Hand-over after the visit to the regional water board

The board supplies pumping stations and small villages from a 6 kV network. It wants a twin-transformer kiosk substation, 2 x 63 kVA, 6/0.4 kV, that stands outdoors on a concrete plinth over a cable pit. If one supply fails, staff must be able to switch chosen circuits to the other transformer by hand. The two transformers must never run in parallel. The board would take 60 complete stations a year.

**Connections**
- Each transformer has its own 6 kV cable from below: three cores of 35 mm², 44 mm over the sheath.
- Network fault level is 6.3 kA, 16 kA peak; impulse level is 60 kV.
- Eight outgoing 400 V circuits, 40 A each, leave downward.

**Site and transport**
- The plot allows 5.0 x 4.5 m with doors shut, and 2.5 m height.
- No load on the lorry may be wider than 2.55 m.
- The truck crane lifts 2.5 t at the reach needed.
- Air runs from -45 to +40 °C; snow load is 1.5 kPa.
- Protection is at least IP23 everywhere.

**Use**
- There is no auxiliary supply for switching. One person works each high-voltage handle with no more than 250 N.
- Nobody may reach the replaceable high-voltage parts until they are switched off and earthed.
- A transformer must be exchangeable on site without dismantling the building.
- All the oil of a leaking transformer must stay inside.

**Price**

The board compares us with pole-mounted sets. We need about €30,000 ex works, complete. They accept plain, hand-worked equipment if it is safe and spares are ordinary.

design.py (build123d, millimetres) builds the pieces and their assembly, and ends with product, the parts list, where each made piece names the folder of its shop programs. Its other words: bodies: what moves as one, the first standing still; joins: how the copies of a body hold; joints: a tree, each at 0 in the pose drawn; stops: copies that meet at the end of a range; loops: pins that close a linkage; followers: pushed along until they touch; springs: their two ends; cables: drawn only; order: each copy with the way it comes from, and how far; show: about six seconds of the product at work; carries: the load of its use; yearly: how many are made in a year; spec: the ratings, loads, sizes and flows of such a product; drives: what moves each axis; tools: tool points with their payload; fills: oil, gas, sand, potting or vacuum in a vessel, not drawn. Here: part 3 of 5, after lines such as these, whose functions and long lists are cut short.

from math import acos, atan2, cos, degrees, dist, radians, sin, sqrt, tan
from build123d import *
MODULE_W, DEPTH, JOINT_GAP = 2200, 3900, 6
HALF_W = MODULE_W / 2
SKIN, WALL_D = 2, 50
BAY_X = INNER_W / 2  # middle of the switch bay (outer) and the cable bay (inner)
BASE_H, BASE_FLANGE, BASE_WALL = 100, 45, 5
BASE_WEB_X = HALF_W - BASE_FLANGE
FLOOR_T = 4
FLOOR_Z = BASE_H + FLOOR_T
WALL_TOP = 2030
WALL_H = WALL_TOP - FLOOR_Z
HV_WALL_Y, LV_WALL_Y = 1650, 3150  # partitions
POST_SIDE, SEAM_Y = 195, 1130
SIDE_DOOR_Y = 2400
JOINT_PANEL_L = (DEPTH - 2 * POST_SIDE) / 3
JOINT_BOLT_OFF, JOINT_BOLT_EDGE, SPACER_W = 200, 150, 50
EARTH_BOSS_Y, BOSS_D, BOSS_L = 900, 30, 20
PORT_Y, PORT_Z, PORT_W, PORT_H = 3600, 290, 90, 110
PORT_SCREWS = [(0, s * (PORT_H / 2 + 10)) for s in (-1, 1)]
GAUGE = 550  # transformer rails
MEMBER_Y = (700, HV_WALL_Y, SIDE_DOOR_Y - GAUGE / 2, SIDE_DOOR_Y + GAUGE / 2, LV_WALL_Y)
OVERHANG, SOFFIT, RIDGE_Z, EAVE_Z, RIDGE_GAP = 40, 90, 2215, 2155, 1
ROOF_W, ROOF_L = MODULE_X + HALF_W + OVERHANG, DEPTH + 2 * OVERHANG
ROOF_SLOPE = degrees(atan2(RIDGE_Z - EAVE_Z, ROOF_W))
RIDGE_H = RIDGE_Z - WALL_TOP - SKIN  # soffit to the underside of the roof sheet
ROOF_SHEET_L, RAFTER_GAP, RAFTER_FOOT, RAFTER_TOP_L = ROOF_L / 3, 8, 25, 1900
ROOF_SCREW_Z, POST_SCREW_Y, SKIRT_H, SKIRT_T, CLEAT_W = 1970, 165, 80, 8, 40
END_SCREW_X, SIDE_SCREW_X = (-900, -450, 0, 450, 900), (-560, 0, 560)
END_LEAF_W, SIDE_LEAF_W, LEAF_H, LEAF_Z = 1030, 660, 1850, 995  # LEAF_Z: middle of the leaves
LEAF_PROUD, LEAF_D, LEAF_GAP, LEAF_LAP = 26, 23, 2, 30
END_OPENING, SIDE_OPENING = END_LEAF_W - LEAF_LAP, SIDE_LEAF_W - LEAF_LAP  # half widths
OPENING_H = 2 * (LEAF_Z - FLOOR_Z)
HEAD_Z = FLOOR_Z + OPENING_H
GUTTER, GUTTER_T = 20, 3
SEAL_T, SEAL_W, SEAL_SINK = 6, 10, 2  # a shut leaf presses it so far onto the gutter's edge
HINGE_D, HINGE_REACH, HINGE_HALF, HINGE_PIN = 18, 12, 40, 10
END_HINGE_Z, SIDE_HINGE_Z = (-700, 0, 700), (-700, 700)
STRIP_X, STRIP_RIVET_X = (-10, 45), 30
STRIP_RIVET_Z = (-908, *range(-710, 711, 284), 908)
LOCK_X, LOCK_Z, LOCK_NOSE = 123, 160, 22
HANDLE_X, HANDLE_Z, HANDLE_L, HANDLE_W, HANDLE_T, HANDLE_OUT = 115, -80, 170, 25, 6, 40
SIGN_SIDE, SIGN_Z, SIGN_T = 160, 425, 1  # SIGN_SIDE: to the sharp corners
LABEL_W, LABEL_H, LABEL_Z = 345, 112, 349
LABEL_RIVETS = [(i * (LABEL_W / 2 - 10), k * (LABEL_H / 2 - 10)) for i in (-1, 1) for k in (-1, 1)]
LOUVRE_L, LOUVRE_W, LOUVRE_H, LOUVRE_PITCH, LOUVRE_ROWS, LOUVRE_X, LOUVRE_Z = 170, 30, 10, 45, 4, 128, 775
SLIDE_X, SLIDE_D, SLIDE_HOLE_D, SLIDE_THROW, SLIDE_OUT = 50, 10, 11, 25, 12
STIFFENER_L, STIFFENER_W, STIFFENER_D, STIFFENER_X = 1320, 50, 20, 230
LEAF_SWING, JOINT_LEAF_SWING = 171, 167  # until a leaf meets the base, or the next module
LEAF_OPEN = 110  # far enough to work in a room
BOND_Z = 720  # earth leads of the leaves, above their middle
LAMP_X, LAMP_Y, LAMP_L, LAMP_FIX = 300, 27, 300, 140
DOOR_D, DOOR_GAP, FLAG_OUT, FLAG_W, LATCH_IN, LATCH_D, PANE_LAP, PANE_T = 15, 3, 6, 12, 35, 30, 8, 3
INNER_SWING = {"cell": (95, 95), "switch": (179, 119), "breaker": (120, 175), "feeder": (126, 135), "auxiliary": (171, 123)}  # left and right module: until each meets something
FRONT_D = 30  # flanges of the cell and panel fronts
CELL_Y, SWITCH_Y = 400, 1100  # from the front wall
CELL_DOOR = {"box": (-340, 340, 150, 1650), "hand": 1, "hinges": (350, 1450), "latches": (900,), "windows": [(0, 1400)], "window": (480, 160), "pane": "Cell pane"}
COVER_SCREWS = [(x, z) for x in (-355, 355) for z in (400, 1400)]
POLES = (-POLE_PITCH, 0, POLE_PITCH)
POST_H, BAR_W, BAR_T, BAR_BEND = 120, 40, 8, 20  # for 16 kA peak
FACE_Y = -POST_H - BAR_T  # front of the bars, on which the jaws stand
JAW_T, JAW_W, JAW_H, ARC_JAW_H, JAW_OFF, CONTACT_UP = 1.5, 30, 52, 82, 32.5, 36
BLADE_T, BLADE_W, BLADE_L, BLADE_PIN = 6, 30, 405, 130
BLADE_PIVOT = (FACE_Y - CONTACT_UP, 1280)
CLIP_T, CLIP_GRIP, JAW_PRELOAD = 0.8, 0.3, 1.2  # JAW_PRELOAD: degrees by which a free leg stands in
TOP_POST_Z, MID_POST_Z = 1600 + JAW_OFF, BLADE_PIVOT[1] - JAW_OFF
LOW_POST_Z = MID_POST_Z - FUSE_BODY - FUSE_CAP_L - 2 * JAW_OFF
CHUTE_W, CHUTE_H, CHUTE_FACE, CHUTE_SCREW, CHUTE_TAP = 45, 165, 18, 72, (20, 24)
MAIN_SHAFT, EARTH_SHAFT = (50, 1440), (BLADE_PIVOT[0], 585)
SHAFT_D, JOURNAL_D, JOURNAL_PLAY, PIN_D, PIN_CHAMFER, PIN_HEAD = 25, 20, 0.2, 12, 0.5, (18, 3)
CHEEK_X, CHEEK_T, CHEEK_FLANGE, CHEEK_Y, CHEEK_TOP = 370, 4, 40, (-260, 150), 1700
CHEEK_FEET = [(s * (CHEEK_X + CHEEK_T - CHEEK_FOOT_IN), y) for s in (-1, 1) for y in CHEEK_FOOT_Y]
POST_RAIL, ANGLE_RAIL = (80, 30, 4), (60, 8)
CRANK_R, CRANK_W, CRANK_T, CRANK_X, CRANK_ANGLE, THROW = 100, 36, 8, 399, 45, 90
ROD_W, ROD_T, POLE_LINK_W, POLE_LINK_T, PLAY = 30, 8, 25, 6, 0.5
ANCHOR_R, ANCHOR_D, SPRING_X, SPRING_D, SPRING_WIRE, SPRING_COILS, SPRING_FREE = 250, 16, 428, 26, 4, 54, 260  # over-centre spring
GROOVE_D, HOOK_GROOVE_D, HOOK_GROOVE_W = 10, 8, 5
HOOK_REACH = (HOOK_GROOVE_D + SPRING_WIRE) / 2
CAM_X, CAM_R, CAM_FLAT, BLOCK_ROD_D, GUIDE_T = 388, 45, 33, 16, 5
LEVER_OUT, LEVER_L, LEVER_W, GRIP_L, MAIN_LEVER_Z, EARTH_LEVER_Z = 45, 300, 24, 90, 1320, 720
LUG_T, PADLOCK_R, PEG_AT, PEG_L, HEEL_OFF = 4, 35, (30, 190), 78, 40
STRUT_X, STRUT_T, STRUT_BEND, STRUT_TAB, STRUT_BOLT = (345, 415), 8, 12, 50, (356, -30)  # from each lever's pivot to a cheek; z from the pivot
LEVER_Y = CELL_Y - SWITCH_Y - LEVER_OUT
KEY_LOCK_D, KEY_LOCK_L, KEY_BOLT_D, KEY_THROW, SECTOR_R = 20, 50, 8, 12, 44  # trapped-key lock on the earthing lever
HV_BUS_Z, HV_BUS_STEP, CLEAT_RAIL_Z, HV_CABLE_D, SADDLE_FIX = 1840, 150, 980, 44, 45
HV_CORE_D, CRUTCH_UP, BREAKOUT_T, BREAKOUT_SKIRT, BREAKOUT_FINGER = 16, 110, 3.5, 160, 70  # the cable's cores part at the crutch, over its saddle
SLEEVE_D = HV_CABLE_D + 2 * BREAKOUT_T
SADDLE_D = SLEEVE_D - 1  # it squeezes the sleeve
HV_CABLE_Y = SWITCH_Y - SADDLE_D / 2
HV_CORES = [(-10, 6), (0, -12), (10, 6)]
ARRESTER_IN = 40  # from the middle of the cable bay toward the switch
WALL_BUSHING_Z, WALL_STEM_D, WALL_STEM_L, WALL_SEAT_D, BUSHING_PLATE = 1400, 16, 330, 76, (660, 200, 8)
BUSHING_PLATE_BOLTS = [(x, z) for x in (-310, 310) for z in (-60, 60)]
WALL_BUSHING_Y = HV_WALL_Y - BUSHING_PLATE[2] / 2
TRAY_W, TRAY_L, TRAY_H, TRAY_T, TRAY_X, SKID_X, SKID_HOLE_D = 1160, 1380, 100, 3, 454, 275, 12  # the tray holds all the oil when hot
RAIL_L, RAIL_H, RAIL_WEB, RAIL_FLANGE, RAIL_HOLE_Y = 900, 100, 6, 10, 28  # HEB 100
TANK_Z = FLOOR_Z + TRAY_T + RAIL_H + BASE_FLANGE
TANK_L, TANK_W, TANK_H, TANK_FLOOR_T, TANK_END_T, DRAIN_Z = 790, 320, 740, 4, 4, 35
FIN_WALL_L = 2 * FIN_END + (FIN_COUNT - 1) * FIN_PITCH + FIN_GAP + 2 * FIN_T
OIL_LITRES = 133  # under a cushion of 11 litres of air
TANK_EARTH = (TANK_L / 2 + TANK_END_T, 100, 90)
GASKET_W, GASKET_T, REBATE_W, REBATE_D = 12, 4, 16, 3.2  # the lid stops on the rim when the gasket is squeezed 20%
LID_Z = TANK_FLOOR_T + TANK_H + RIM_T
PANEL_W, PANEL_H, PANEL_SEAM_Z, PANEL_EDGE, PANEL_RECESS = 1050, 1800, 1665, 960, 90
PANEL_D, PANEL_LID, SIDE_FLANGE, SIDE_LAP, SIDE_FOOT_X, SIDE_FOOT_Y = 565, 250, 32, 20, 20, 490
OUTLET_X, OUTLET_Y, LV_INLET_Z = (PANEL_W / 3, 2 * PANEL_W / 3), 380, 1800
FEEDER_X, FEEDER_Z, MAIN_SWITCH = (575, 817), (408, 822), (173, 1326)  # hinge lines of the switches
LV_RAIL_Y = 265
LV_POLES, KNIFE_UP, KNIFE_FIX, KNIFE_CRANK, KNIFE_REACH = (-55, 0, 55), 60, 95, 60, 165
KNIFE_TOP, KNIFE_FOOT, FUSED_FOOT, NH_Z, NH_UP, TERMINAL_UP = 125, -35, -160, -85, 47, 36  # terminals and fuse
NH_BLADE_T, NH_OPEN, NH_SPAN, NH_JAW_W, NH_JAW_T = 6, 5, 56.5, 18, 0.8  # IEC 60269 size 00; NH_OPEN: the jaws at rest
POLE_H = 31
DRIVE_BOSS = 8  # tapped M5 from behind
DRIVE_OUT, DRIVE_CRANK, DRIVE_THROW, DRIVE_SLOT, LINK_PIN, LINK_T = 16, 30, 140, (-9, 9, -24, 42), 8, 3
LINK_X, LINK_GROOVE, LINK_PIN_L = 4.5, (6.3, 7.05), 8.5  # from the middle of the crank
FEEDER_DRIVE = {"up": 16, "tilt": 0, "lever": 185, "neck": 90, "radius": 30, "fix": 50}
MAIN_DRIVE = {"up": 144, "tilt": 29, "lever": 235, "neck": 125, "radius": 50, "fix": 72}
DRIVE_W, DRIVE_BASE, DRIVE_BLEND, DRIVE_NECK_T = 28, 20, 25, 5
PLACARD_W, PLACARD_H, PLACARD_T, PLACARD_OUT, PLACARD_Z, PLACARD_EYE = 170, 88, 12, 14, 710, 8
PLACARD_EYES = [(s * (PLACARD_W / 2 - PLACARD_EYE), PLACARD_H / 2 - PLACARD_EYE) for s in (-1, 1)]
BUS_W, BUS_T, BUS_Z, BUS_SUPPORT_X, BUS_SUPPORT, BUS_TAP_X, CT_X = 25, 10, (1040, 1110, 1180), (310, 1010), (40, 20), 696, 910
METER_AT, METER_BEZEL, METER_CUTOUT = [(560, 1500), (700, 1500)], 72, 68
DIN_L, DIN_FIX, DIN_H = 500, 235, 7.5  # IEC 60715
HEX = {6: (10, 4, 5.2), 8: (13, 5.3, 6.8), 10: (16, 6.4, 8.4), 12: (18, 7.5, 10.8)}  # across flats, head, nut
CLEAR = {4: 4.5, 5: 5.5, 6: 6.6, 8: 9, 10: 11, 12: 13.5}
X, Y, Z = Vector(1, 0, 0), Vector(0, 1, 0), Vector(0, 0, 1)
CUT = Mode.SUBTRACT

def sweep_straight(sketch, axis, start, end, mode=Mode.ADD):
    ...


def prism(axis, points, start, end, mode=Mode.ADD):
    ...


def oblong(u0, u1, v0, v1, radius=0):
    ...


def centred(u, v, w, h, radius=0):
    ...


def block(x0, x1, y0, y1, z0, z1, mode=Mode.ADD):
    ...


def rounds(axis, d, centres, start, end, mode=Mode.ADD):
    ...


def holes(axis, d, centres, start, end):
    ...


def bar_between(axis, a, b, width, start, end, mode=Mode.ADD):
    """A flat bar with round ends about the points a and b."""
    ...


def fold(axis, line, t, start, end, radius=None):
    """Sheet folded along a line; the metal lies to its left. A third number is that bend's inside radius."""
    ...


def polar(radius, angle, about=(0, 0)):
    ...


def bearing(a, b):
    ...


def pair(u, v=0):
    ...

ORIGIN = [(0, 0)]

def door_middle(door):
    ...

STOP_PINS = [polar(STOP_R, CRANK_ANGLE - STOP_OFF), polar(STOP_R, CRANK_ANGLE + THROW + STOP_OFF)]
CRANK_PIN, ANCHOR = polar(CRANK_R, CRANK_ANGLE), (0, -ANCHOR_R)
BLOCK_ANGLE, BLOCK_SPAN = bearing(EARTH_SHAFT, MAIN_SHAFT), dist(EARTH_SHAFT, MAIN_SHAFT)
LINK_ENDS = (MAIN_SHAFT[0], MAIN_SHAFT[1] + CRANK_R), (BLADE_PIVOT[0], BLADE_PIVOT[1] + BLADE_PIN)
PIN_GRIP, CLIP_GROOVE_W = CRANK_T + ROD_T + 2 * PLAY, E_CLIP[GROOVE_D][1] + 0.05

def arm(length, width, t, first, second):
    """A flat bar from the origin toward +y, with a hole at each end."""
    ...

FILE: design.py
def knife_base(foot):
    """Three-pole knife switch on its steel plate, the hinge line at z = 0; with FUSED_FOOT it has seats for the fuse jaws."""
    fused, standing = foot == FUSED_FOOT, (Align.CENTER, Align.MAX, Align.CENTER)
    strips = [(78, KNIFE_TOP + 12)] + ([(NH_Z + NH_SPAN / 2, 12), (foot - 12, NH_Z - NH_SPAN / 2)] if fused else [(foot - 12, 12)])
    with BuildPart() as part:
        prism("Y", oblong(-KNIFE_FIX - 15, KNIFE_FIX + 15, foot - 15, KNIFE_TOP + 15, 6), -3, 0)
        holes("Y", CLEAR[8], pair(KNIFE_FIX), -3, 0)
        for z0, z1 in strips:
            with Locations(*[(x, -3, (z0 + z1) / 2) for x in LV_POLES]):
                Box(30, POLE_H - 3, z1 - z0, align=standing)
        with Locations(*[(x + s * 3, -POLE_H, z) for x in LV_POLES for s in (-1, 1) for z in (0, 90)]):
            Box(2, KNIFE_UP + 12 - POLE_H, 24, align=standing)
        rounds("Y", 14, [(x, z) for x in LV_POLES for z in (foot, KNIFE_TOP)], -TERMINAL_UP, -POLE_H)
        holes("X", 14.2, [(-KNIFE_UP, 0)], -KNIFE_FIX, KNIFE_FIX)
    return part.part


def link_pin(crank, x, way):
    """Stands out of a crank at x, with the groove for the link's clip."""
    for d, *ends in ((LINK_PIN, 0, LINK_GROOVE[0]), (6, *LINK_GROOVE), (LINK_PIN, LINK_GROOVE[1], LINK_PIN_L)):
        rounds("X", d, [crank], *sorted(x + way * end for end in ends))


def knife_blades(drive):
    """Three blades on an insulated shaft, with the crank for the link."""
    crank = polar(KNIFE_CRANK, 90 - drive["tilt"])
    with BuildPart() as part:
        rounds("X", 14, ORIGIN, LV_POLES[0] - 12, KNIFE_REACH)
        for x in LV_POLES:
            bar_between("X", (0, 0), (0, 95), 20, x - 2, x + 2)
        bar_between("X", (0, 0), crank, 20, KNIFE_REACH - 2.5, KNIFE_REACH + 2.5)
        link_pin(crank, KNIFE_REACH, 1)
    return part.part


def drive_housing(drive, covered):
    """About the lever's pivot; its foot lies on the panel. It has two open cheeks, or a cover with a slot for the lever."""
    x0, x1, z0, z1 = DRIVE_SLOT
    fix, radius, half, length = drive["fix"], drive["radius"], DRIVE_W / 2, 2 * drive["fix"] + 20
    with BuildSketch() as side:
        Circle(radius)
        if covered:
            with Locations((DRIVE_OUT - DRIVE_BASE / 2, 0)):
                Rectangle(DRIVE_BASE, length)
            fillet(side.vertices().filter_by_position(Axis.X, -DRIVE_BASE, 0).filter_by_position(Axis.Y, -radius, radius), DRIVE_BLEND)
        split(bisect_by=Plane.YZ.offset(DRIVE_OUT), keep=Keep.BOTTOM)
    with BuildPart() as part:
        sweep_straight(side.sketch, "X", -half, half)
        rounds("X", 2 * (radius - 3 if covered else radius), ORIGIN, x0, x1, CUT)
        block(-DRIVE_NECK_T / 2 - PLAY, DRIVE_NECK_T / 2 + PLAY, -radius, DRIVE_OUT - DRIVE_BOSS - 3, -radius, length, CUT)
        prism("Y", centred(0, 0, DRIVE_W, length, 8), DRIVE_OUT - 3, DRIVE_OUT)
        block(x0, x1, 0, DRIVE_OUT, z0, z1, CUT)
        rounds("X", 6, ORIGIN, -half, half)
        rounds("Y", 12, [(0, -fix), (0, fix)], DRIVE_OUT - DRIVE_BOSS, DRIVE_OUT)
        holes("Y", 5, [(0, -fix), (0, fix)], 0, DRIVE_OUT)
    return part.part


def drive_lever(drive):
    crank, neck, length = polar(DRIVE_CRANK, 10 - drive["tilt"]), drive["neck"], drive["lever"]
    with BuildPart() as part:
        bar_between("X", (0, 0), polar(neck, 98), 18, -DRIVE_NECK_T / 2, DRIVE_NECK_T / 2)
        bar_between("X", (0, 0), crank, 16, -DRIVE_NECK_T / 2, DRIVE_NECK_T / 2)
        rounds("X", 10, ORIGIN, -8.8, 8.8)
        for way in (-1, 1):
            link_pin(crank, 0, way)
        holes("X", 6.1, ORIGIN, -9, 9)
        with Locations(Rot(8, 0, 0) * Pos(0, 0, (neck + length) / 2)):
            Cone(11, 16, length - neck)
        fillet(part.edges().sort_by(Axis.Z)[-1], 4)
    return part.part


def drive_link(drive):
    lever = polar(DRIVE_CRANK, 10 - drive["tilt"], (-DRIVE_OUT, drive["up"]))
    return lever, polar(KNIFE_CRANK, 90 - drive["tilt"], (LV_RAIL_Y - KNIFE_UP, 0))


def make_feeder_switch_base():
    return knife_base(FUSED_FOOT)


def make_feeder_switch_jaws():
    """The six sprung fuse contacts of one switch, as they stand at rest."""
    neck, top = NH_OPEN / 2 + NH_JAW_T, NH_UP + 15
    leg = [(8, -POLE_H), (8, -POLE_H - 8), (neck, -NH_UP - 2), (neck, 3 - top), (neck + 2, -top)]
    with BuildPart() as contact:
        fold("Z", leg[::-1] + [(-u, y) for u, y in leg], NH_JAW_T, -NH_JAW_W / 2, NH_JAW_W / 2)
    with BuildPart() as part:
        with Locations(*[(x, 0, NH_Z + s * (NH_SPAN + NH_JAW_W) / 2) for x in LV_POLES for s in (-1, 1)]):
            add(contact.part)
    return part.part


def make_main_switch_base():
    return knife_base(KNIFE_FOOT)


def make_feeder_switch_blades():
    return knife_blades(FEEDER_DRIVE)


def make_main_switch_blades():
    return knife_blades(MAIN_DRIVE)


def make_feeder_drive_housing():
    return drive_housing(FEEDER_DRIVE, False)


def make_main_drive_housing():
    return drive_housing(MAIN_DRIVE, True)


def make_feeder_drive_lever():
    return drive_lever(FEEDER_DRIVE)


def make_main_drive_lever():
    return drive_lever(MAIN_DRIVE)


def make_feeder_link():
    return arm(dist(*drive_link(FEEDER_DRIVE)), 16, LINK_T, LINK_PIN + 0.2, LINK_PIN + 0.2)


def make_main_link():
    return arm(dist(*drive_link(MAIN_DRIVE)), 16, LINK_T, LINK_PIN + 0.2, LINK_PIN + 0.2)


def make_safety_placards():
    with BuildPart() as part:
        prism("Y", centred(0, 0, PLACARD_W, PLACARD_H, 3), -PLACARD_T, 0)
        holes("Y", 4, PLACARD_EYES, -PLACARD_T, 0)
    return part.part


def make_lv_fuse():
    """IEC 60269 size 00; y = 0 is the lower edge of its blades."""
    with BuildPart() as part:
        block(-NH_BLADE_T / 2, NH_BLADE_T / 2, -15, 0, -39.25, 39.25)
        prism("Z", oblong(-14.5, 14.5, -35, 12, 3), -24.5, 24.5)
        for s in (-1, 1):
            prism("Z", [(-3, -35), (-3, -40), (-5, -40), (-5, -45), (5, -45), (5, -40), (3, -40), (3, -35)], *sorted((s * 22.5, s * 24.5)))
    return part.part


def make_bus_support():
    width, t = BUS_SUPPORT
    low, span = FEEDER_Z[1], MAIN_SWITCH[1] - FEEDER_Z[1]
    with BuildPart() as part:
        block(-width / 2, width / 2, 0, t, -20, span + 20)
        holes("Y", CLEAR[8], [(0, 0), (0, span)], 0, t)
        holes("Y", 8, [(0, z - low) for z in BUS_Z], 0, t)
    return part.part


def copper_bar(x0, x1, tap):
    """Bolted at x0 and x1; tap: a tapped terminal hole at the origin."""
    with BuildPart() as part:
        block(x0 - 15, x1 + 15, -BUS_T, 0, -BUS_W / 2, BUS_W / 2)
        holes("Y", CLEAR[8], [(x0, 0), (x1, 0)], -BUS_T, 0)
        if tap:
            holes("Y", 8, ORIGIN, -BUS_T, 0)
    return part.part


def make_lv_busbar():
    return copper_bar(*(x - BUS_TAP_X for x in BUS_SUPPORT_X), True)


def make_neutral_bar():
    return copper_bar(-KNIFE_FIX, KNIFE_FIX, False)


def make_current_transformer():
    with BuildPart() as part:
        prism("X", centred(0, 0, 66, 56, 8), -18, 18)
        prism("X", centred(0, 0, BUS_T + 1, BUS_W + 1), -18, 18, CUT)
        for s in (-1, 1):
            block(-10, 10, s * BUS_T / 2, s * BUS_T, -8, 8)  # the pads of its clamp
        rounds("Y", 8, [(0, -7), (0, 7)], 33, 38)
    return part.part


def panel_meter():
    half = METER_CUTOUT / 2 - 0.25
    with BuildPart() as part:
        prism("Y", centred(0, 0, METER_BEZEL, METER_BEZEL, 2), -6, 0)
        prism("Y", centred(0, 0, METER_BEZEL - 8, METER_BEZEL - 8), -6, -5, CUT)
        block(-half, half, 0, 50, -half, half)
        for z in (-24, 24):
            prism("Z", [(-half - 0.8, SKIN), (half + 0.8, SKIN), (half, 2 * SKIN), (-half, 2 * SKIN)], z - 4, z + 4)
    return part.part


def make_voltmeter():
    return panel_meter()


def make_ammeter():
    return panel_meter()


def make_din_rail():
    """IEC 60715, 35 x 7.5; its back at y = 0."""
    right = [(13.5, 0), (13.5, 1 - DIN_H), (17.5, 1 - DIN_H), (17.5, -DIN_H), (12.5, -DIN_H), (12.5, -1)]
    with BuildPart() as part:
        prism("X", [(y, z) for z, y in right] + [(y, -z) for z, y in right[::-1]], -DIN_L / 2, DIN_L / 2)
        holes("Y", 5.3, pair(DIN_FIX), -1, 0)
    return part.part


def din_device(width, fins=False):
    """y = 0 is the floor of its foot, on the rail's lips."""
    upper = [(0, 17.65), (1.2, 17.65), (1.2, 16), (5, 17.65), (5, 45), (-44, 45), (-44, 22.5), (-62, 22.5)]
    with BuildPart() as part:
        prism("X", upper + [(y, -z) for y, z in upper[::-1]], -width / 2, width / 2)
        if fins:
            with Locations(*[(x, -40, 0) for x in range(-24, 25, 12)]):
                Box(8, 50, 90, mode=CUT)
    return part.part


def make_auxiliary_breaker():
    return din_device(17.8)


def make_lv_arrester():
    return din_device(53.4)


def make_energy_meter():
    return din_device(125)


def make_heater():
    return din_device(64, True)


# ---- Layout: where each copy lies, what holds it, what moves it, and when it goes in ----
PLACES, BODIES = {}, {"frame": []}
JOINS, JOINTS, STOPS, LOOPS, FOLLOWERS, SPRINGS, CABLES, FILLS = [], [], [], [], [], [], [], []
SIDES = {-1: "left", 1: "right"}


def aim(x, y, z, way):
    """A place whose z axis points that way."""
    way = Vector(way)
    return Plane((x, y, z), x_dir=Y if abs(way.X) > 0.9 else X, z_dir=way).location


def numbers(vector):
    return [round(v, 4) + 0.0 for v in vector]


class Bench:
    """A frame of reference, and the list of assembly steps taken in it."""

    def __init__(self, at=Location(), steps=None):
        self.at, self.steps = at, [] if steps is None else steps

    def shifted(self, place):
        return Bench(self.at * place, self.steps)

    def aside(self, place=Location()):
        return Bench(self.at * place)

    def point(self, *xyz):
        return numbers((self.at * Pos(*xyz)).position)

    def way(self, way):
        return numbers((self.at * Pos(Vector(way))).position - self.at.position)

    def copy(self, piece, place, body=None, **joins):
        """Places one copy; weld=name or weld=[names], and so on, join it to others."""
        PLACES.setdefault(piece, []).append(self.at * place)
        name = f"{piece}-{len(PLACES[piece])}"
        if body:
            BODIES.setdefault(body, []).append(name)
        for how, others in joins.items():
            JOINS.extend([name, other, how] for other in ([others] if isinstance(others, str) else others))
        return name

    def step(self, names, come):
        """come: the move, or the moves, from their place outward; or a word for what is made in place."""
        if isinstance(come, str):
            how = {"in_place": come}
        elif isinstance(come, list):
            how = {"path": [self.way(move) for move in come]}
        else:
            how = {"from": self.way(come.normalized()), "travel": round(come.length)} if self.steps else {}
        self.steps.append({"put": list(names), **how})
        return names

    def put(self, piece, place, come=Z, body=None, **joins):
        return self.step([self.copy(piece, place, body, **joins)], come)[0]

    def put_all(self, piece, places, come, body=None, **joins):
        return self.step([self.copy(piece, place, body, **joins) for place in places], come)

    def fasten(self, piece, points, way, travel=40, body=None, **joins):
        """Screws, nuts or rivets whose heads look that way."""
        return self.put_all(piece, [aim(*p, way) for p in points], way * travel, body, **joins)

    def bring(self, name, other, come):
        """Puts in what was built aside."""
        first = not any("put" in step for step in self.steps)
        self.steps.append({"group": name, "steps": other.steps})
        if first:
            self.steps.append({"put": ["@" + name]})
        else:
            self.step(["@" + name], come)

    def joint(self, name, on, at, axis, span=None, kind="hinge", **more):
        JOINTS.append({"name": name, "type": kind, "on": on, "moves": name, "at": self.point(*at), "axis": self.way(axis), **({"range": list(span)} if span else {}), **more})

    def loop(self, a, b, at):
        LOOPS.append({"between": [a, b], "at": self.point(*at), "axis": self.way(X)})


def stop(joint, at, a, b):
    STOPS.append({"joint": joint, "at": at, "between": [a, b]})


def cable(d, colour, corners, last="frame"):
    """A cable along straight runs between corners (in the product's frame), bent at three diameters or more."""
    # Its ties, and its lugs and ferrules in the panels, are left out
    points = [Vector(*p) for p in corners]
    ways = [(b - a).normalized() for a, b in zip(points, points[1:])]
    through = [(points[0], ways[0])]
    for corner, a, b in zip(points[1:], ways, ways[1:]):
        reach = 3.3 * d * tan(radians(a.get_angle(b)) / 2)
        if reach > 0.5:
            through += [(corner - a * reach, a), (corner + b * reach, b)]
    through.append((points[-1], ways[-1]))
    bodies = ["frame"] * (len(through) - 1) + [last]
    CABLES.append({"d": d, "finish": f"{colour} plastic", "through": [[body, numbers(p), numbers(w)] for body, (p, w) in zip(bodies, through)]})


def copies(piece, shape):
    return [place * shape for place in PLACES[piece]]


def wall_frame(side, y, z=0):
    """On the module's wall at that side: x to the right as seen from outside, y inward."""
    return Pos(side * HALF_W, y, z) * Rot(0, 0, 90 * side)


def openings(side):
    return {"HV": Location(), "transformer": wall_frame(side, SIDE_DOOR_Y), "LV": Pos(0, DEPTH, 0) * Rot(0, 0, 180)}


def doors_open(room):
    """The moves that open both leaves of a room, in their order."""
    return {f"{room} lock": 90, f"{room} right leaf": LEAF_OPEN, f"{room} top bolt": SLIDE_THROW, f"{room} foot bolt": SLIDE_THROW, f"{room} left leaf": LEAF_OPEN}


def lay_floors(bench, side, channels, members):
    hv, lv = bench.aside(), bench.aside()
    floors = [on.put(piece, Pos(0, y, BASE_H + FLOOR_T / 2) * Rot(0, 90 - 90 * side, 0), Z * 100, weld=channels + under)
              for on, piece, y, under in ((hv, "HV floor", 0, members[:3]), (bench, "Transformer floor", HV_WALL_Y, members[2:6]), (lv, "LV floor", LV_WALL_Y, members[5:]))]
    hv.put_all("Switch pad", [Pos(side * BAY_X + x, SWITCH_Y, BASE_H) * Rot(0, 0, 90) for x, _ in CHEEK_FEET[::2]], Z * -40, weld=floors[0])
    lv.put("Panel pad", Pos(0, DEPTH - PANEL_RECESS - SIDE_FOOT_Y, BASE_H) * Rot(0, 0, 90 - 90 * side), Z * -40, weld=floors[2])
    for room, plate in (("HV", hv), ("LV", lv)):
        bench.bring(f"{SIDES[side]} {room} floor", plate, Z * 100)
    return floors


def build_shell(bench, side):
    """Base, floor, walls and partitions of one module; side is -1 for the left one, 1 for the right."""
    mid, drop = BASE_H / 2, Z * (WALL_H + 50)
    outer = bench.put("Base channel", Pos(side * BASE_WEB_X, DEPTH / 2, mid) * Rot(0, 0, -90 * side))
    rows = [Pos(0, BASE_FLANGE, mid) * Rot(0, 0, 180), *[Pos(0, y - BASE_FLANGE / 2, mid) for y in MEMBER_Y], Pos(0, DEPTH - BASE_FLANGE, mid)]
    members = bench.put_all("Cross member", rows, Z * 150, weld=outer)
    inner = bench.put("Base channel", Pos(-side * BASE_WEB_X, DEPTH / 2, mid) * Rot(0, 0, 90 * side), X * -side * 100, weld=members)
    bench.fasten("Boss", [(side * (BASE_WEB_X + BASE_WALL), EARTH_BOSS_Y, mid)], X * side, 60, weld=outer)
    floors = lay_floors(bench, side, [outer, inner], members)

    posts = {(end, s): bench.put("Right post" if (s > 0) == (end == 0) else "Left post", Pos(s * HALF_W, end * DEPTH, FLOOR_Z) * Rot(0, 0, 180 * end), drop, weld=floors[2 * end])
             for end in (0, 1) for s in SIDES}
    near, far = SIDE_DOOR_Y - SIDE_OPENING, SIDE_DOOR_Y + SIDE_OPENING
    front = bench.put("Front side panel", wall_frame(side, (POST_SIDE + SEAM_Y) / 2, FLOOR_Z), drop, weld=[floors[0], posts[0, side]])
    middle = bench.put("Middle side panel", wall_frame(side, (SEAM_Y + near) / 2, FLOOR_Z), drop, weld=[floors[0], front])
    rear = bench.put("Rear side panel" if side > 0 else "Port side panel", wall_frame(side, (far + DEPTH - POST_SIDE) / 2, FLOOR_Z), drop, weld=[floors[2], posts[1, side]])
    turned_over = Pos(0, 0, WALL_H) * Rot(0, 180, 0) if side < 0 else Location()  # so that the holes of the two modules meet
    joint = [posts[0, -side]]
    for k, piece in enumerate(("Joint panel", "Middle joint panel", "Tie joint panel")):
        place = wall_frame(-side, POST_SIDE + (k + 0.5) * JOINT_PANEL_L, FLOOR_Z) * turned_over
        joint.append(bench.put(piece, place, drop, weld=[floors[k], joint[-1]] + [posts[1, -side]] * (k == 2)))
        if side < 0 and k != 1:
            bench.put("Joint spacer", place * Pos(JOINT_BOLT_OFF, -JOINT_GAP / 2, 0), X * 50, weld=joint[-1])

    partitions = {}
    for piece, y, turn, walls in (("Bushing partition", HV_WALL_Y, 0, (middle, joint[2])), ("Cable partition", LV_WALL_Y, 180, (rear, joint[3]))):
        partitions[piece] = bench.put(piece, Pos(side * BAY_X, y, FLOOR_Z) * Rot(0, 0, turn), drop, weld=[floors[1], walls[0]])
        bench.put("Partition", Pos(-side * BAY_X, y, FLOOR_Z) * Rot(0, 0, turn), drop, weld=[floors[1], walls[1], partitions[piece]])

    jambs = {"HV": (posts[0, -1], posts[0, 1]), "transformer": (middle, rear)[::side], "LV": (posts[1, 1], posts[1, -1])}
    gutters = {}
    for (room, place), floor in zip(openings(side).items(), floors):
        wall = bench.shifted(place)
        kind, half = ("Side", SIDE_OPENING) if room == "transformer" else ("End", END_OPENING)
        head = wall.put(f"{kind} header", Pos(0, 0, HEAD_Z), Z * 200, weld=jambs[room])
        gutters[room] = [wall.put(f"{kind} gutter", Pos(0, 0, z) * Rot(0, turn, 0), Y * -60, weld=on) for z, turn, on in ((HEAD_Z, 0, head), (FLOOR_Z, 180, floor))]
        for hand, jamb in zip(SIDES, jambs[room]):
            gutters[room].append(wall.put("Jamb gutter", Pos(hand * half, 0, LEAF_Z) * Rot(0, 90 * hand, 0), Y * -60, weld=jamb))
            wall.put("Earth stud", aim(hand * half, 30, LEAF_Z + BOND_Z, X * -hand), [X * -hand * 20, Y * -100], weld=jamb)
    return {"floors": floors, "jambs": jambs, "gutters": gutters, "outer wall": front, "joint wall": joint[1], "tie wall": joint[3], **partitions}


def hang_leaf(wall, room, hand, vented, jamb, swing):
    """A leaf is built on the bench and offered up with its hinges, whose pin halves are then welded to the wall."""
    # Hinges, lock and bolts are welded at a trial fit, before coating; signs and seals go on after it
    kind, width, hinge_z = ("side", SIDE_LEAF_W, SIDE_HINGE_Z) if vented else ("end", END_LEAF_W, END_HINGE_Z)
    body, middle, rear = f"{room} {SIDES[hand]} leaf", hand * width / 2, room.endswith("LV")
    door = wall.aside(Pos(0, -LEAF_PROUD, LEAF_Z))
    skin = door.put("Rear leaf" if rear and hand > 0 else f"{SIDES[hand].title()} {kind} leaf", Pos(), body=body)
    if vented:
        door.put_all("Vent screen", [Pos(middle, SKIN, k * LOUVRE_Z) for k in SIDES], Y * 50, body, weld=skin)
    else:
        door.put("Leaf stiffener", Pos(hand * STIFFENER_X, SKIN, 0), Y * 50, body, weld=skin)
    stud = (hand * (width - 80), SKIN, BOND_Z - 40)
    door.fasten("Earth stud", [stud], Y, body=body, weld=skin)
    axis = (hand * (width + HINGE_REACH), LEAF_PROUD - HINGE_REACH)
    for z in hinge_z:
        halves = [door.copy("Hinge socket half", Pos(*axis, z) * Rot(0, 0, 90 * hand), body, weld=skin), door.copy("Hinge pin half", Pos(*axis, z), weld=jamb)]
        door.step(halves, X * hand * 40)
    if hand > 0:
        door.put("Pull handle", Pos(HANDLE_X, 0, HANDLE_Z), Y * -50, body, weld=skin)
    if hand > 0 and rear:
        door.put("Rear strip", Pos(), Y * -60, body, weld=skin)
    elif hand > 0:
        door.put("Cover strip", Pos(), Y * -60, body)
        door.fasten("Rivet 4x4", [(STRIP_RIVET_X, -SKIN, z) for z in STRIP_RIVET_Z], -Y, 60, body)
    if hand > 0 and room.endswith("HV"):
        door.put("Label plate", Pos(middle, 0, LABEL_Z), Y * -60, body)
        door.fasten("Rivet 4x3", [(middle + x, -SIGN_T, LABEL_Z + z) for x, z in LABEL_RIVETS], -Y, 60, body)
    if hand > 0 or not rear:
        door.put("Warning sign", Pos(middle, 0, SIGN_Z), Y * -60, body, glue=skin)
    wall.bring(body, door, Y * -150)
    door = Bench(door.at, wall.steps)
    door.joint(body, "frame", (*axis, 0), Z * hand, (0, swing), after=dict(list(doors_open(room).items())[:1 if hand > 0 else 4]))
    jamb_x = hand * (width - LEAF_LAP - 6)
    cable(4, EARTH_COLOUR, [wall.point(jamb_x, 30, LEAF_Z + BOND_Z - 6), wall.point(jamb_x - hand * 6, 26, LEAF_Z + BOND_Z - 110),
                            door.point(stud[0] + hand * 10, 16, BOND_Z - 110), door.point(stud[0], 8, stud[2] - 6)], body)
    if hand < 0:
        for end, up in (("top", 1), ("foot", -1)):
            bolt, at = f"{room} {end} bolt", (-SLIDE_X, LEAF_PROUD - SLIDE_OUT, up * OPENING_H / 2)
            place = Pos(at) * Rot(0, 90 - 90 * up, 0)
            unit = door.step([door.copy("Slide bolt", place, bolt), door.copy("Slide bolt case", place, body, weld=skin)], [Z * -up * 150, Y * 30, X * 200, Y * -200])
            door.joint(bolt, body, at, Z * -up, (0, SLIDE_THROW), "slide", holds_by=unit)
        return
    lock, at = f"{room} lock", (LOCK_X, 0, LOCK_Z)
    unit = door.step([door.copy("Lock cam", Pos(at), lock), door.copy("Lock case", Pos(at), body, weld=skin)], [Y * 35, Z * 600, Y * 49, Z * 400])
    door.put("Lock escutcheon", Pos(at), Y * -60, body)
    door.joint(lock, body, at, -Y, (0, 90), holds_by=unit)
    if room == "left HV":
        door.put("Keys", Pos(at), Y * -80, "keys")
        door.joint("keys", lock, at, -Y, (0, 40), "slide", loose=True)


def hang_doors(bench, side, shell):
    for name, place in openings(side).items():
        wall, vented = bench.shifted(place), name == "transformer"
        if name != "HV":
            wall.put("Lamp", Pos(LAMP_X, LAMP_Y, HEAD_Z), [Z * -20, Y * -150])
            wall.fasten("Tapping screw", [(LAMP_X + x, y, HEAD_Z - 3) for x, y in pair(LAMP_FIX, LAMP_Y)], -Z)
        wall.put("Side door seal" if vented else "End door seal", Pos(0, SEAL_SINK - GUTTER, LEAF_Z), Y * -80, glue=shell["gutters"][name])
        by_joint = {"HV": -side, "LV": side}.get(name)
        for hand, jamb in zip(SIDES, shell["jambs"][name]):
            hang_leaf(wall, f"{SIDES[side]} {name}", hand, vented, jamb, JOINT_LEAF_SWING if hand == by_joint else LEAF_SWING)


def fit_roof(bench, side):
    roof = Bench(Pos(0, DEPTH / 2, WALL_TOP) * Rot(0, 0, 90 - 90 * side))
    slope = Pos(0, 0, RIDGE_H) * Rot(0, ROOF_SLOPE, 0)
    ridge = roof.put("Ridge beam", Pos(RIDGE_GAP, 0, 0) * Rot(0, 0, -90))
    gables = [roof.put(piece, Pos(0, s * ROOF_L / 2, 0), Y * s * 150, weld=ridge) for piece, s in (("Right gable", -1), ("Left gable", 1))]
    eave = roof.put("Eave fascia", Pos(ROOF_W, 0, 0) * Rot(0, 0, 90), X * 150, weld=gables)
    rafter_y = [side * (y - DEPTH / 2) for y in (CELL_Y + 1, 1030, HV_WALL_Y + 1, SIDE_DOOR_Y, LV_WALL_Y - 1)]
    rafters = roof.put_all("Rafter", [slope * Pos(0, y - 1, 0) for y in rafter_y], Z * 250, weld=[ridge, eave])
    walls = Bench(bench.at, roof.steps)
    for (room, place), on in zip(openings(side).items(), (gables[side < 0], eave, gables[side > 0])):
        walls.put("Side skirt" if room == "transformer" else "End skirt", place * Pos(0, SKIN, WALL_TOP), Z * -100, weld=on)
    cleats = [wall_frame(side, y) for y in (POST_SCREW_Y, DEPTH - POST_SCREW_Y)]
    walls.put_all("Roof cleat", [place * Pos(0, SKIN, WALL_TOP) for place in cleats], Z * -100, weld=eave)
    before = []
    for k in (-1, 0, 1):
        under = [name for name, y in zip(rafters, rafter_y) if abs(y - k * ROOF_SHEET_L) < ROOF_SHEET_L / 2]
        before = [roof.put("Roof sheet", slope * Pos(0, k * ROOF_SHEET_L, 0), Z * 100, weld=[ridge, eave, *under, *before] + [gables[k > 0]] * abs(k))]
    bench.bring(f"{SIDES[side]} roof", roof, Z * 200)
    for place, screws in [*zip(openings(side).values(), (END_SCREW_X, SIDE_SCREW_X, END_SCREW_X)), *[(place, [0]) for place in cleats]]:
        bench.shifted(place).fasten("Roof screw", [(x, 0, ROOF_SCREW_Z) for x in screws], -Y, 100)


def fit_grommets(bench, side, shell):
    bench.fasten("Bolt M12x16", [(side * (BASE_WEB_X + BASE_WALL + BOSS_L), EARTH_BOSS_Y, BASE_H / 2)], X * side, 80)
    bench.fasten("HV grommet", [(-side * BAY_X, HV_CABLE_Y, FLOOR_Z)], Z, snap=shell["floors"][0])
    bench.fasten("Floor grommet", [(side * (PANEL_EDGE - x), DEPTH - PANEL_RECESS - OUTLET_Y, FLOOR_Z) for x in OUTLET_X], Z, snap=shell["floors"][2])
    bench.put("Partition grommet", aim(side * BAY_X, LV_WALL_Y - SKIN, LV_INLET_Z, -Y) * Rot(0, 0, 90 - 90 * side), Y * -40, snap=shell["Cable partition"])
    if side < 0:
        port = bench.shifted(wall_frame(side, PORT_Y, PORT_Z))
        port.put("Port cover", Pos(), Y * -60)
        port.fasten("Tapping screw", [(x, -SKIN, z) for x, z in PORT_SCREWS], -Y, 60)


PHASE_COLOURS, EARTH_COLOUR, NEUTRAL_COLOUR, LEAD_COLOUR = ("#d9b918", "#2c8a3c", "#b8281e"), "#9cc22a", "#2a6cc2", "#b08a50"


def in_plane(x, at, angle=0):
    """A piece with its outline in (y, z), set at that point and turned about x."""
    return Pos(x, *at) * Rot(angle, 0, 0)


def door_edge(door, edge, z):
    """On a door's hinged (1) or free (-1) edge, with x pointing away from the door."""
    way = edge * door["hand"]
    return Pos(door["box"][way > 0], 0, z) * Rot(0, 90 - 90 * way, 0)


def weld_keepers(front, door, frame, come):
    return front.put_all("Keeper", [door_edge(door, -1, z) for z in door["latches"]], come, weld=frame)

def hang_inner_door(front, name, piece, door, frame, keeper, swing, after, behind):
    """behind: the way by which its latches come, from the rear of the front."""
    # The hinges are welded at a trial fit, before coating and glazing
    (x, z), glazed = door_middle(door), front.aside()
    skin = glazed.put(piece, Pos(x, 0, z), body=name)
    for x, z in door.get("panes", door["windows"]):
        glazed.put(door["pane"], Pos(x, SKIN, z), Y * 40, name, glue=skin)
    front.bring(name, glazed, Y * -600)
    hinges = [door_edge(door, 1, z) * Pos(DOOR_GAP / 2, -FLAG_OUT, 0) for z in door["hinges"]]
    for place in hinges:
        front.step([front.copy("Flag hinge eye half", place, name, weld=skin), front.copy("Flag hinge pin half", place, weld=frame)], Y * -600)
    latches = {}
    for k, z in enumerate(door["latches"], 1):
        latch, place = f"{name} latch {k}", door_edge(door, -1, z) * Pos(-LATCH_IN, 0, 0) * Rot(90, 0, 0)
        unit = front.step([front.copy("Latch cam", place, latch), front.copy("Latch body", place, name, snap=skin)], behind)
        front.joint(latch, name, place.position, Y * -door["hand"], (0, 90), holds_by=unit)
        latches[latch] = 90
    front.joint(name, "frame", hinges[0].position, Z * door["hand"], (0, swing), after={**after, **latches})
    stop(name, 0, skin, keeper)


def lever_frame(hand):
    """At a lever's pivot, in the switch's frame. The earthing drive (-1) is the main drive turned over."""
    return Pos(hand * CRANK_X, LEVER_Y, MAIN_LEVER_Z if hand > 0 else EARTH_LEVER_Z) * Rot(0, 90 - 90 * hand, 0)


def shaft_frame(hand):
    return Pos(0, *(MAIN_SHAFT if hand > 0 else EARTH_SHAFT)) * Rot(0, 90 - 90 * hand, 0)


def isolated(name):
    return {**doors_open(f"{name} HV"), f"{name} main shaft": THROW}


def earthed(name):
    return {**isolated(name), f"{name} earthing shaft": THROW}


def weld_key_lock(lever, name, lug):
    """Its bolt passes only through the lever of a closed earthing switch. That frees the key, which opens the transformer room."""
    # The key is carried over by hand, so the room's lock is no part of this chain of joints
    lock, at = f"{name} key lock", (CRANK_T / 2 + PLAY + LUG_T, -PADLOCK_R, 0)
    unit = lever.step([lever.copy("Key lock bolt", aim(*at, X), lock), lever.copy("Key lock case", aim(*at, X), weld=lug)], [Y * -60, Z * -2000])
    lever.joint(lock, "frame", at, -X, (0, KEY_THROW), "slide", after=earthed(name), holds_by=unit)


def weld_cells(bench, side, shell):
    floor, drop = shell["floors"][0], Z * (WALL_H + 50)
    front = shell["cell front"] = bench.put("Switch cell front", Pos(side * BAY_X, CELL_Y, FLOOR_Z), drop, weld=[floor, shell["outer wall"]])
    bench.put("Cable cell front", Pos(-side * BAY_X, CELL_Y, FLOOR_Z), drop, weld=[floor, shell["joint wall"], front])
    divider = bench.put("Bay divider", Pos(SKIN / 2, CELL_Y + FRONT_D, FLOOR_Z) * Rot(0, 0, 90), drop, weld=floor)
    for piece, z in (("Cleat rail", CLEAT_RAIL_Z), ("Arrester rail", HV_BUS_Z)):
        bench.put(piece, Pos(-side * (BAY_X + SKIN / 4), SWITCH_Y, z) * Rot(0, 90 - 90 * side, 0), drop, weld=[divider, shell["joint wall"]])
    shell["cell keeper"], = weld_keepers(bench.shifted(Pos(side * BAY_X, CELL_Y, FLOOR_Z)), CELL_DOOR, front, Y * 60)
    for hand in SIDES:
        lever = bench.shifted(Pos(side * BAY_X, SWITCH_Y, 0) * lever_frame(hand))
        lugs = lever.put_all("Lever lug", [Pos(s * ((CRANK_T + LUG_T) / 2 + PLAY), 0, 0) for s in SIDES], Y * -100, weld=front)
        lever.put("Drive strut", Pos(), [Y * 60, Z * hand * 2000], weld=front)
        if hand < 0:
            weld_key_lock(lever, SIDES[side], lugs[1])


def build_switch_frame(switch, name):
    """Cheeks, rails, both shafts with their cranks and stops, and the blocking rod."""
    bodies = {1: f"{name} main shaft", -1: f"{name} earthing shaft"}
    sides, cheeks, stops, shafts, cams = {}, {}, {}, {}, {}
    along = in_plane(CAM_X, EARTH_SHAFT, BLOCK_ANGLE)
    for hand in SIDES:
        plate = sides[hand] = switch.aside()
        cheeks[hand] = plate.put(f"{SIDES[hand].title()} cheek", Pos(hand * (CHEEK_X + CHEEK_T), 0, FLOOR_Z) * Rot(0, 0, 90 * hand))
        end = plate.shifted(shaft_frame(hand))
        stops[hand] = end.fasten("Stop pin", [(CHEEK_X, *at) for at in STOP_PINS], X, weld=cheeks[hand])
        end.fasten("Anchor pin", [(CHEEK_X, *ANCHOR)], X, weld=cheeks[hand])
        if hand > 0:
            plate.put_all("Rod guide", [along * Pos(0, y, 0) for y in (90, BLOCK_SPAN - 90)], X * 40, weld=cheeks[hand])
            rod = plate.shifted(along).put("Blocking rod", Pos(0, CAM_FLAT, 0), Y * -900, f"{name} blocking rod")
        plate.put_all("Shaft bush", [aim(hand * CHEEK_X, *at, X * hand) for at in (MAIN_SHAFT, EARTH_SHAFT)], X * -hand * 60, press=cheeks[hand])
    switch.bring(f"{name} left cheek", sides[-1], Z)
    switch.put_all("Switch rail", [Pos(0, 0, z) for z in (LOW_POST_Z, MID_POST_Z, TOP_POST_Z)], X * 60, weld=list(cheeks.values()))
    for hand, body in bodies.items():
        spindle = switch.aside(shaft_frame(hand))
        shafts[hand] = spindle.put("Switch shaft", Pos(), body=body)
        for x in POLES:
            if hand > 0:
                spindle.put("Pole crank", in_plane(x, (0, 0), 90), X * 700, body, weld=shafts[hand])
            else:
                spindle.put("Earthing blade", in_plane(x, (0, 0), 180), X * 700, body, solder=shafts[hand])  # silver-brazed by torch
        switch.bring(body, spindle, X * 100)
    switch.bring(f"{name} right cheek", sides[1], X * 100)
    for hand, at, flat in ((1, MAIN_SHAFT, BLOCK_ANGLE + 180 - THROW), (-1, EARTH_SHAFT, BLOCK_ANGLE)):
        cams[hand] = switch.put("Blocking cam", in_plane(CAM_X, at, flat), X * 60, bodies[hand], weld=shafts[hand])
    switch.shifted(along).joint(f"{name} blocking rod", "frame", (0, 90, 0), Y, (0, CAM_R - CAM_FLAT), "slide")
    FOLLOWERS.append({"joint": f"{name} blocking rod", "between": [rod, cams[-1]], "toward": -1})
    for hand, body in bodies.items():
        end = switch.shifted(shaft_frame(hand))
        crank = end.put("Drive crank", in_plane(CRANK_X, (0, 0), CRANK_ANGLE), X * 60, body, weld=shafts[hand])
        end.fasten("Crank pin", [(CRANK_X - CRANK_T / 2, *CRANK_PIN)], X, body=body, weld=crank)
        for angle, pin_name in zip((0, THROW), stops[hand]):
            stop(body, angle, crank, pin_name)


def build_pole(switch, name, x):
    pole, shaft = switch.shifted(Pos(x, 0, 0)), f"{name.split()[0]} main shaft"
    posts = (LOW_POST_Z, MID_POST_Z, TOP_POST_Z)

    def on_post(z, lift, up=1):
        return Pos(0, -POST_H - lift, z) * Rot(90, 0, 0) * Rot(0, 0, 90 - 90 * up)

    pole.fasten("Post insulator", [(0, 0, z) for z in posts], -Y, 300)
    pole.fasten("Bolt M10x25", [(0, POST_RAIL[2], z) for z in posts], Y, 60)
    pole.put("Outgoing bar", Pos(0, FACE_Y, LOW_POST_Z), [Y * -5, Z * -95, Y * 500])
    pole.put("Hinge pad", on_post(MID_POST_Z, 0), Y * -200)
    pole.put("Top bar", on_post(TOP_POST_Z, 0), Y * -200)
    pole.put_all("Contact jaw", [on_post(z, BAR_T, up) for z, up in zip(posts, (-1, 1, -1))], Y * -200)
    clips = pole.put_all("Fuse clip", [on_post(z, BAR_T + JAW_T, up) for z, up in zip(posts, (1, -1))], Y * -200)
    pole.put("Arcing jaw", on_post(TOP_POST_Z, BAR_T + JAW_T), Y * -200)
    pole.fasten("Contact bolt M10x25", [(0, FACE_Y - JAW_T - t, z) for z, t in zip(posts, (CLIP_T, CLIP_T, JAW_T))], -Y, 200)
    pole.put("Arc chute", on_post(TOP_POST_Z, BAR_T), Z * 250)
    pole.fasten("Screw M6x20", [(0, -POST_H, TOP_POST_Z + CHUTE_SCREW)], Y, 60)
    blade, link, neck = f"{name} blade", f"{name} link", BLADE_T / 2 + JAW_T
    pole.put("Main blade", in_plane(0, BLADE_PIVOT), Y * -300, blade)
    pole.fasten("Bolt M8x20", [(neck, *BLADE_PIVOT)], X)
    pole.fasten("Lock nut M8", [(-neck, *BLADE_PIVOT)], -X)
    link_x = (BLADE_T + POLE_LINK_T) / 2 + PLAY
    pole.put("Pole link", in_plane(link_x, LINK_ENDS[0], bearing(*LINK_ENDS)), [X * 30, Y * -500], link)
    for at, body in zip(LINK_ENDS, (shaft, blade)):
        pole.fasten("Rivet 8x12.5", [(link_x + POLE_LINK_T / 2, *at)], X, body=body)
    pole.joint(blade, "frame", (0, *BLADE_PIVOT), X)
    pole.joint(link, shaft, (link_x, *LINK_ENDS[0]), X)
    pole.loop(link, blade, (link_x, *LINK_ENDS[1]))
    pole.put("HV fuse", Pos(0, FACE_Y - JAW_T - CONTACT_UP, (LOW_POST_Z + MID_POST_Z) / 2), Y * -200, clamp=clips)


def fit_hand_drive(switch, name, hand, after):
    """Lever and shaft crank are parallel and of one length, so the shaft turns as the lever does."""
    lever, rod, shaft = f"{name} lever", f"{name} rod", f"{name} shaft"
    front, end = switch.shifted(lever_frame(hand)), switch.shifted(shaft_frame(hand))
    handle = front.aside()
    bar = handle.put("Hand lever", Pos(), body=lever)
    if hand < 0:
        handle.fasten("Door peg", [(CRANK_T / 2, *PEG_AT)], -X, body=lever, weld=bar)
    handle.put("Lever grip", Pos(0, 0, LEVER_L), Z * 120, lever, press=bar)
    front.bring(lever, handle, Y * -200)
    to_shaft = (lever_frame(hand).inverse() * shaft_frame(hand)).position
    rod_x, from_above = (CRANK_T + ROD_T) / 2 + PLAY, [Y * 40, Z * hand * 2000]
    front.put("Main drive rod" if hand > 0 else "Earth drive rod", in_plane(rod_x, CRANK_PIN, bearing((0, 0), (to_shaft.Y, to_shaft.Z))), [X * 60, *from_above], rod)
    for x, at, body in ((-PIN_GRIP / 2, (0, 0), None), (-CRANK_T / 2, CRANK_PIN, lever)):
        front.put("Lever pin", aim(x, *at, X), [X * -90, *(from_above if body else [Y * -500])], body)
        front.put("Clip 10", aim(x + PIN_GRIP, *at, X) * Rot(0, 0, -90), Z * 30, body)
    end.put("Clip 10", aim(CRANK_X - CRANK_T / 2 + PIN_GRIP, *CRANK_PIN, X) * Rot(0, 0, -90), Z * 30, shaft)
    angle = bearing(ANCHOR, CRANK_PIN)
    hooks = (SPRING_X, *polar(-HOOK_GROOVE_D / 2, angle, ANCHOR)), (SPRING_X, *polar(HOOK_GROOVE_D / 2, angle, CRANK_PIN))
    spring = end.put("Toggle spring", in_plane(SPRING_X, polar(-HOOK_REACH, angle, ANCHOR), angle - 90) * Rot(0, 0, 90), X * 40)
    SPRINGS.append({"copy": spring, "from": ["frame", end.point(*hooks[0])], "to": [shaft, end.point(*hooks[1])]})
    end.joint(shaft, "frame", (0, 0, 0), X, (0, THROW), after=after)  # past centre, the spring pulls the crank onto either stop
    front.joint(lever, "frame", (0, 0, 0), X)  # the hand works here; the range of the loop stands with the shaft and its stops
    front.joint(rod, lever, (rod_x, *CRANK_PIN), X)
    end.loop(rod, shaft, (CRANK_X + rod_x, *CRANK_PIN))


def fit_hv_room(bench, side, shell):
    name, drop = SIDES[side], Z * 2000
    wall = bench.aside(Pos(side * BAY_X, WALL_BUSHING_Y, WALL_BUSHING_Z))
    plate = wall.put("Bushing plate", Pos())
    for x in POLES:
        porcelain = wall.fasten("Wall bushing", [(x, 0, 0)], -Y, 200, glue=plate)  # cemented, and so is its stem
        wall.fasten("Wall stem", [(x, 0, 0)], -Y, 350, glue=porcelain)
    bench.bring(f"{name} wall bushings", wall, [Y * -200, Z * 900])
    wall = Bench(wall.at, bench.steps)
    wall.fasten("Bolt M8x12", [(x, BUSHING_PLATE[2] / 2 + SKIN, z) for x, z in BUSHING_PLATE_BOLTS], Y)

    switch = bench.aside(Pos(side * BAY_X, SWITCH_Y, 0))
    build_switch_frame(switch, name)
    for phase, x in zip("ABC", POLES):
        build_pole(switch, f"{name} pole {phase}", x)
    bench.bring(f"{name} switch", switch, drop)
    switch = Bench(switch.at, bench.steps)
    for s in SIDES:
        switch.put_all("Bolt M10x20", [Pos(x, y, FLOOR_Z + CHEEK_T) for x, y in CHEEK_FEET if s * x > 0], [Z * 40, X * -s * 60, drop])
        switch.put("Bolt M8x12", lever_frame(s) * aim(STRUT_BOLT[0] - CRANK_X, CHEEK_Y[0] + CHEEK_T - LEVER_Y, STRUT_BOLT[1], Y), [Y * 30, X * -s * 60, drop])
    wall.fasten("Contact bolt M10x25", [(x, -WALL_STEM_L / 2 - BAR_T, 0) for x in POLES], -Y)

    front = bench.shifted(Pos(side * BAY_X, CELL_Y, FLOOR_Z))
    hang_inner_door(front, f"{name} cell door", "Cell door", CELL_DOOR, shell["cell front"], shell["cell keeper"], INNER_SWING["cell"][side > 0], earthed(name), [Y * 60, drop])
    fit_hand_drive(switch, f"{name} main", 1, doors_open(f"{name} HV"))
    fit_hand_drive(switch, f"{name} earthing", -1, isolated(name))

    bay = bench.shifted(Pos(side * (ARRESTER_IN - BAY_X), SWITCH_Y, HV_BUS_Z))
    bay.fasten("Surge arrester", [(x, 0, 0) for x in POLES], -Y)
    bay.fasten("Bolt M10x25", [(x, POST_RAIL[2], 0) for x in POLES], Y, 60)
    for piece in ("Short busbar", "Middle busbar", "Long busbar"):
        bench.put(piece, Pos(side * ARRESTER_IN / 2, SWITCH_Y + FACE_Y, HV_BUS_Z), Z * 300)
    face = FACE_Y - BAR_T
    switch.fasten("Contact bolt M10x30", [(x, face, HV_BUS_Z) for x in POLES], -Y)
    switch.fasten("Nut M10", [(x, -POST_H, HV_BUS_Z) for x in POLES], Y)
    bay.put_all("HV lug", [aim(x, face, 0, -Y) * Rot(0, 0, 180) for x in POLES], Y * -40)
    bay.fasten("Contact bolt M10x25", [(x, face - 3, 0) for x in POLES], -Y)
    cleat = bench.shifted(Pos(-side * (BAY_X + SKIN / 4), SWITCH_Y, CLEAT_RAIL_Z))
    crutch = cleat.shifted(Pos(0, -SADDLE_D / 2, CRUTCH_UP))
    sleeve = crutch.put("Cable breakout", Pos(), Y * -800)
    cleat.put("Cable saddle", Pos(), Y * -100, clamp=sleeve)
    cleat.fasten("Bolt M8x12", [(x, -SKIN, z) for x, z in pair(SADDLE_FIX)], -Y)
    cable(HV_CABLE_D, "black", [crutch.point(0, 0, 20 - CLEAT_RAIL_Z - CRUTCH_UP), crutch.point(0, 0, 0)])
    for x, core in zip(POLES, HV_CORES):
        cable(HV_CORE_D, "#8a2a1e", [crutch.point(*core, 0), crutch.point(*core, BREAKOUT_FINGER + 40), bay.point(x, face - 6.5, -250), bay.point(x, face - 6.5, -46)])
    low = -BREAKOUT_SKIRT - 40  # the cable's screen comes out under the sleeve, and is earthed on a bolt of the saddle
    cable(6, EARTH_COLOUR, [crutch.point(SLEEVE_D / 2 + 1, 0, -BREAKOUT_SKIRT), crutch.point(SLEEVE_D / 2 + 1, 0, low), cleat.point(SADDLE_FIX, -70, CRUTCH_UP + low), cleat.point(SADDLE_FIX, -70, 0),
                            cleat.point(SADDLE_FIX, -SKIN - HEX[8][1], 0)])
    cable(8, EARTH_COLOUR, [switch.point(*CHEEK_FEET[0], FLOOR_Z + 11), switch.point(*CHEEK_FEET[0], 200), switch.point(-300, EARTH_SHAFT[0], 300),
                            switch.point(-300, EARTH_SHAFT[0], EARTH_SHAFT[1] - SHAFT_D / 2)], f"{name} earthing shaft")
    front = bench.shifted(Pos(-side * BAY_X, CELL_Y, FLOOR_Z))
    front.put("Cable cell cover", Pos(), Y * -500)
    front.fasten("Tapping screw", [(x, -SKIN, z) for x, z in COVER_SCREWS], -Y)


def weld_tray(bench, side, shell):
    tray = bench.put("Oil tray", Pos(side * TRAY_X, SIDE_DOOR_Y, FLOOR_Z) * Rot(90, 0, 0), Z * 2000, weld=shell["floors"][1])
    rails = [Pos(side * BAY_X, SIDE_DOOR_Y + s * (GAUGE / 2 - RAIL_HOLE_Y), FLOOR_Z + TRAY_T + RAIL_H / 2) * Rot(0, 0, 90 - 90 * s) for s in SIDES]
    bench.put_all("Transformer rail", rails, Z * 200, weld=tray)


def transformer_frame(side):
    return Pos(side * BAY_X, SIDE_DOOR_Y, TANK_Z)


def build_tank(tank, side):
    """Its drain looks toward the doors."""
    floor = tank.put("Tank floor", Pos())
    tank.put_all("Tank skid", [Pos(x, 0, -BASE_FLANGE) * Rot(0, 0, 90) * Rot(90, 0, 0) for x in (-SKID_X, SKID_X)], Z * -60, weld=floor)
    end_x = TANK_L / 2 + TANK_END_T
    ends = [tank.put("Drain tank end" if s == side else "Tank end", Pos(s * end_x, 0, TANK_FLOOR_T) * Rot(0, 0, 90 * s), Z * 100, weld=floor) for s in SIDES]
    walls = [tank.put("Corrugated wall", Rot(0, 0, 90 - 90 * s) * Pos(-FIN_WALL_L / 2, TANK_W / 2, TANK_FLOOR_T), Y * s * 100, weld=[floor, *ends]) for s in SIDES]
    tank.put("Tank rim", Pos(0, 0, TANK_FLOOR_T + TANK_H), Z * 60, weld=ends + walls)
    tank.fasten("Earth stud", [TANK_EARTH], X, weld=ends[1])
    tank.fasten("Boss", [(side * end_x, 0, DRAIN_Z)], X * side, weld=ends[side > 0])
    tank.fasten("Oil plug", [(side * (end_x + BOSS_L), 0, DRAIN_Z)], X * side)
    tank.put("Lid gasket", Pos(0, 0, LID_Z - REBATE_D), Z * 60)
    FILLS.append({"in": floor, "of": "mineral oil", "litres": OIL_LITRES})
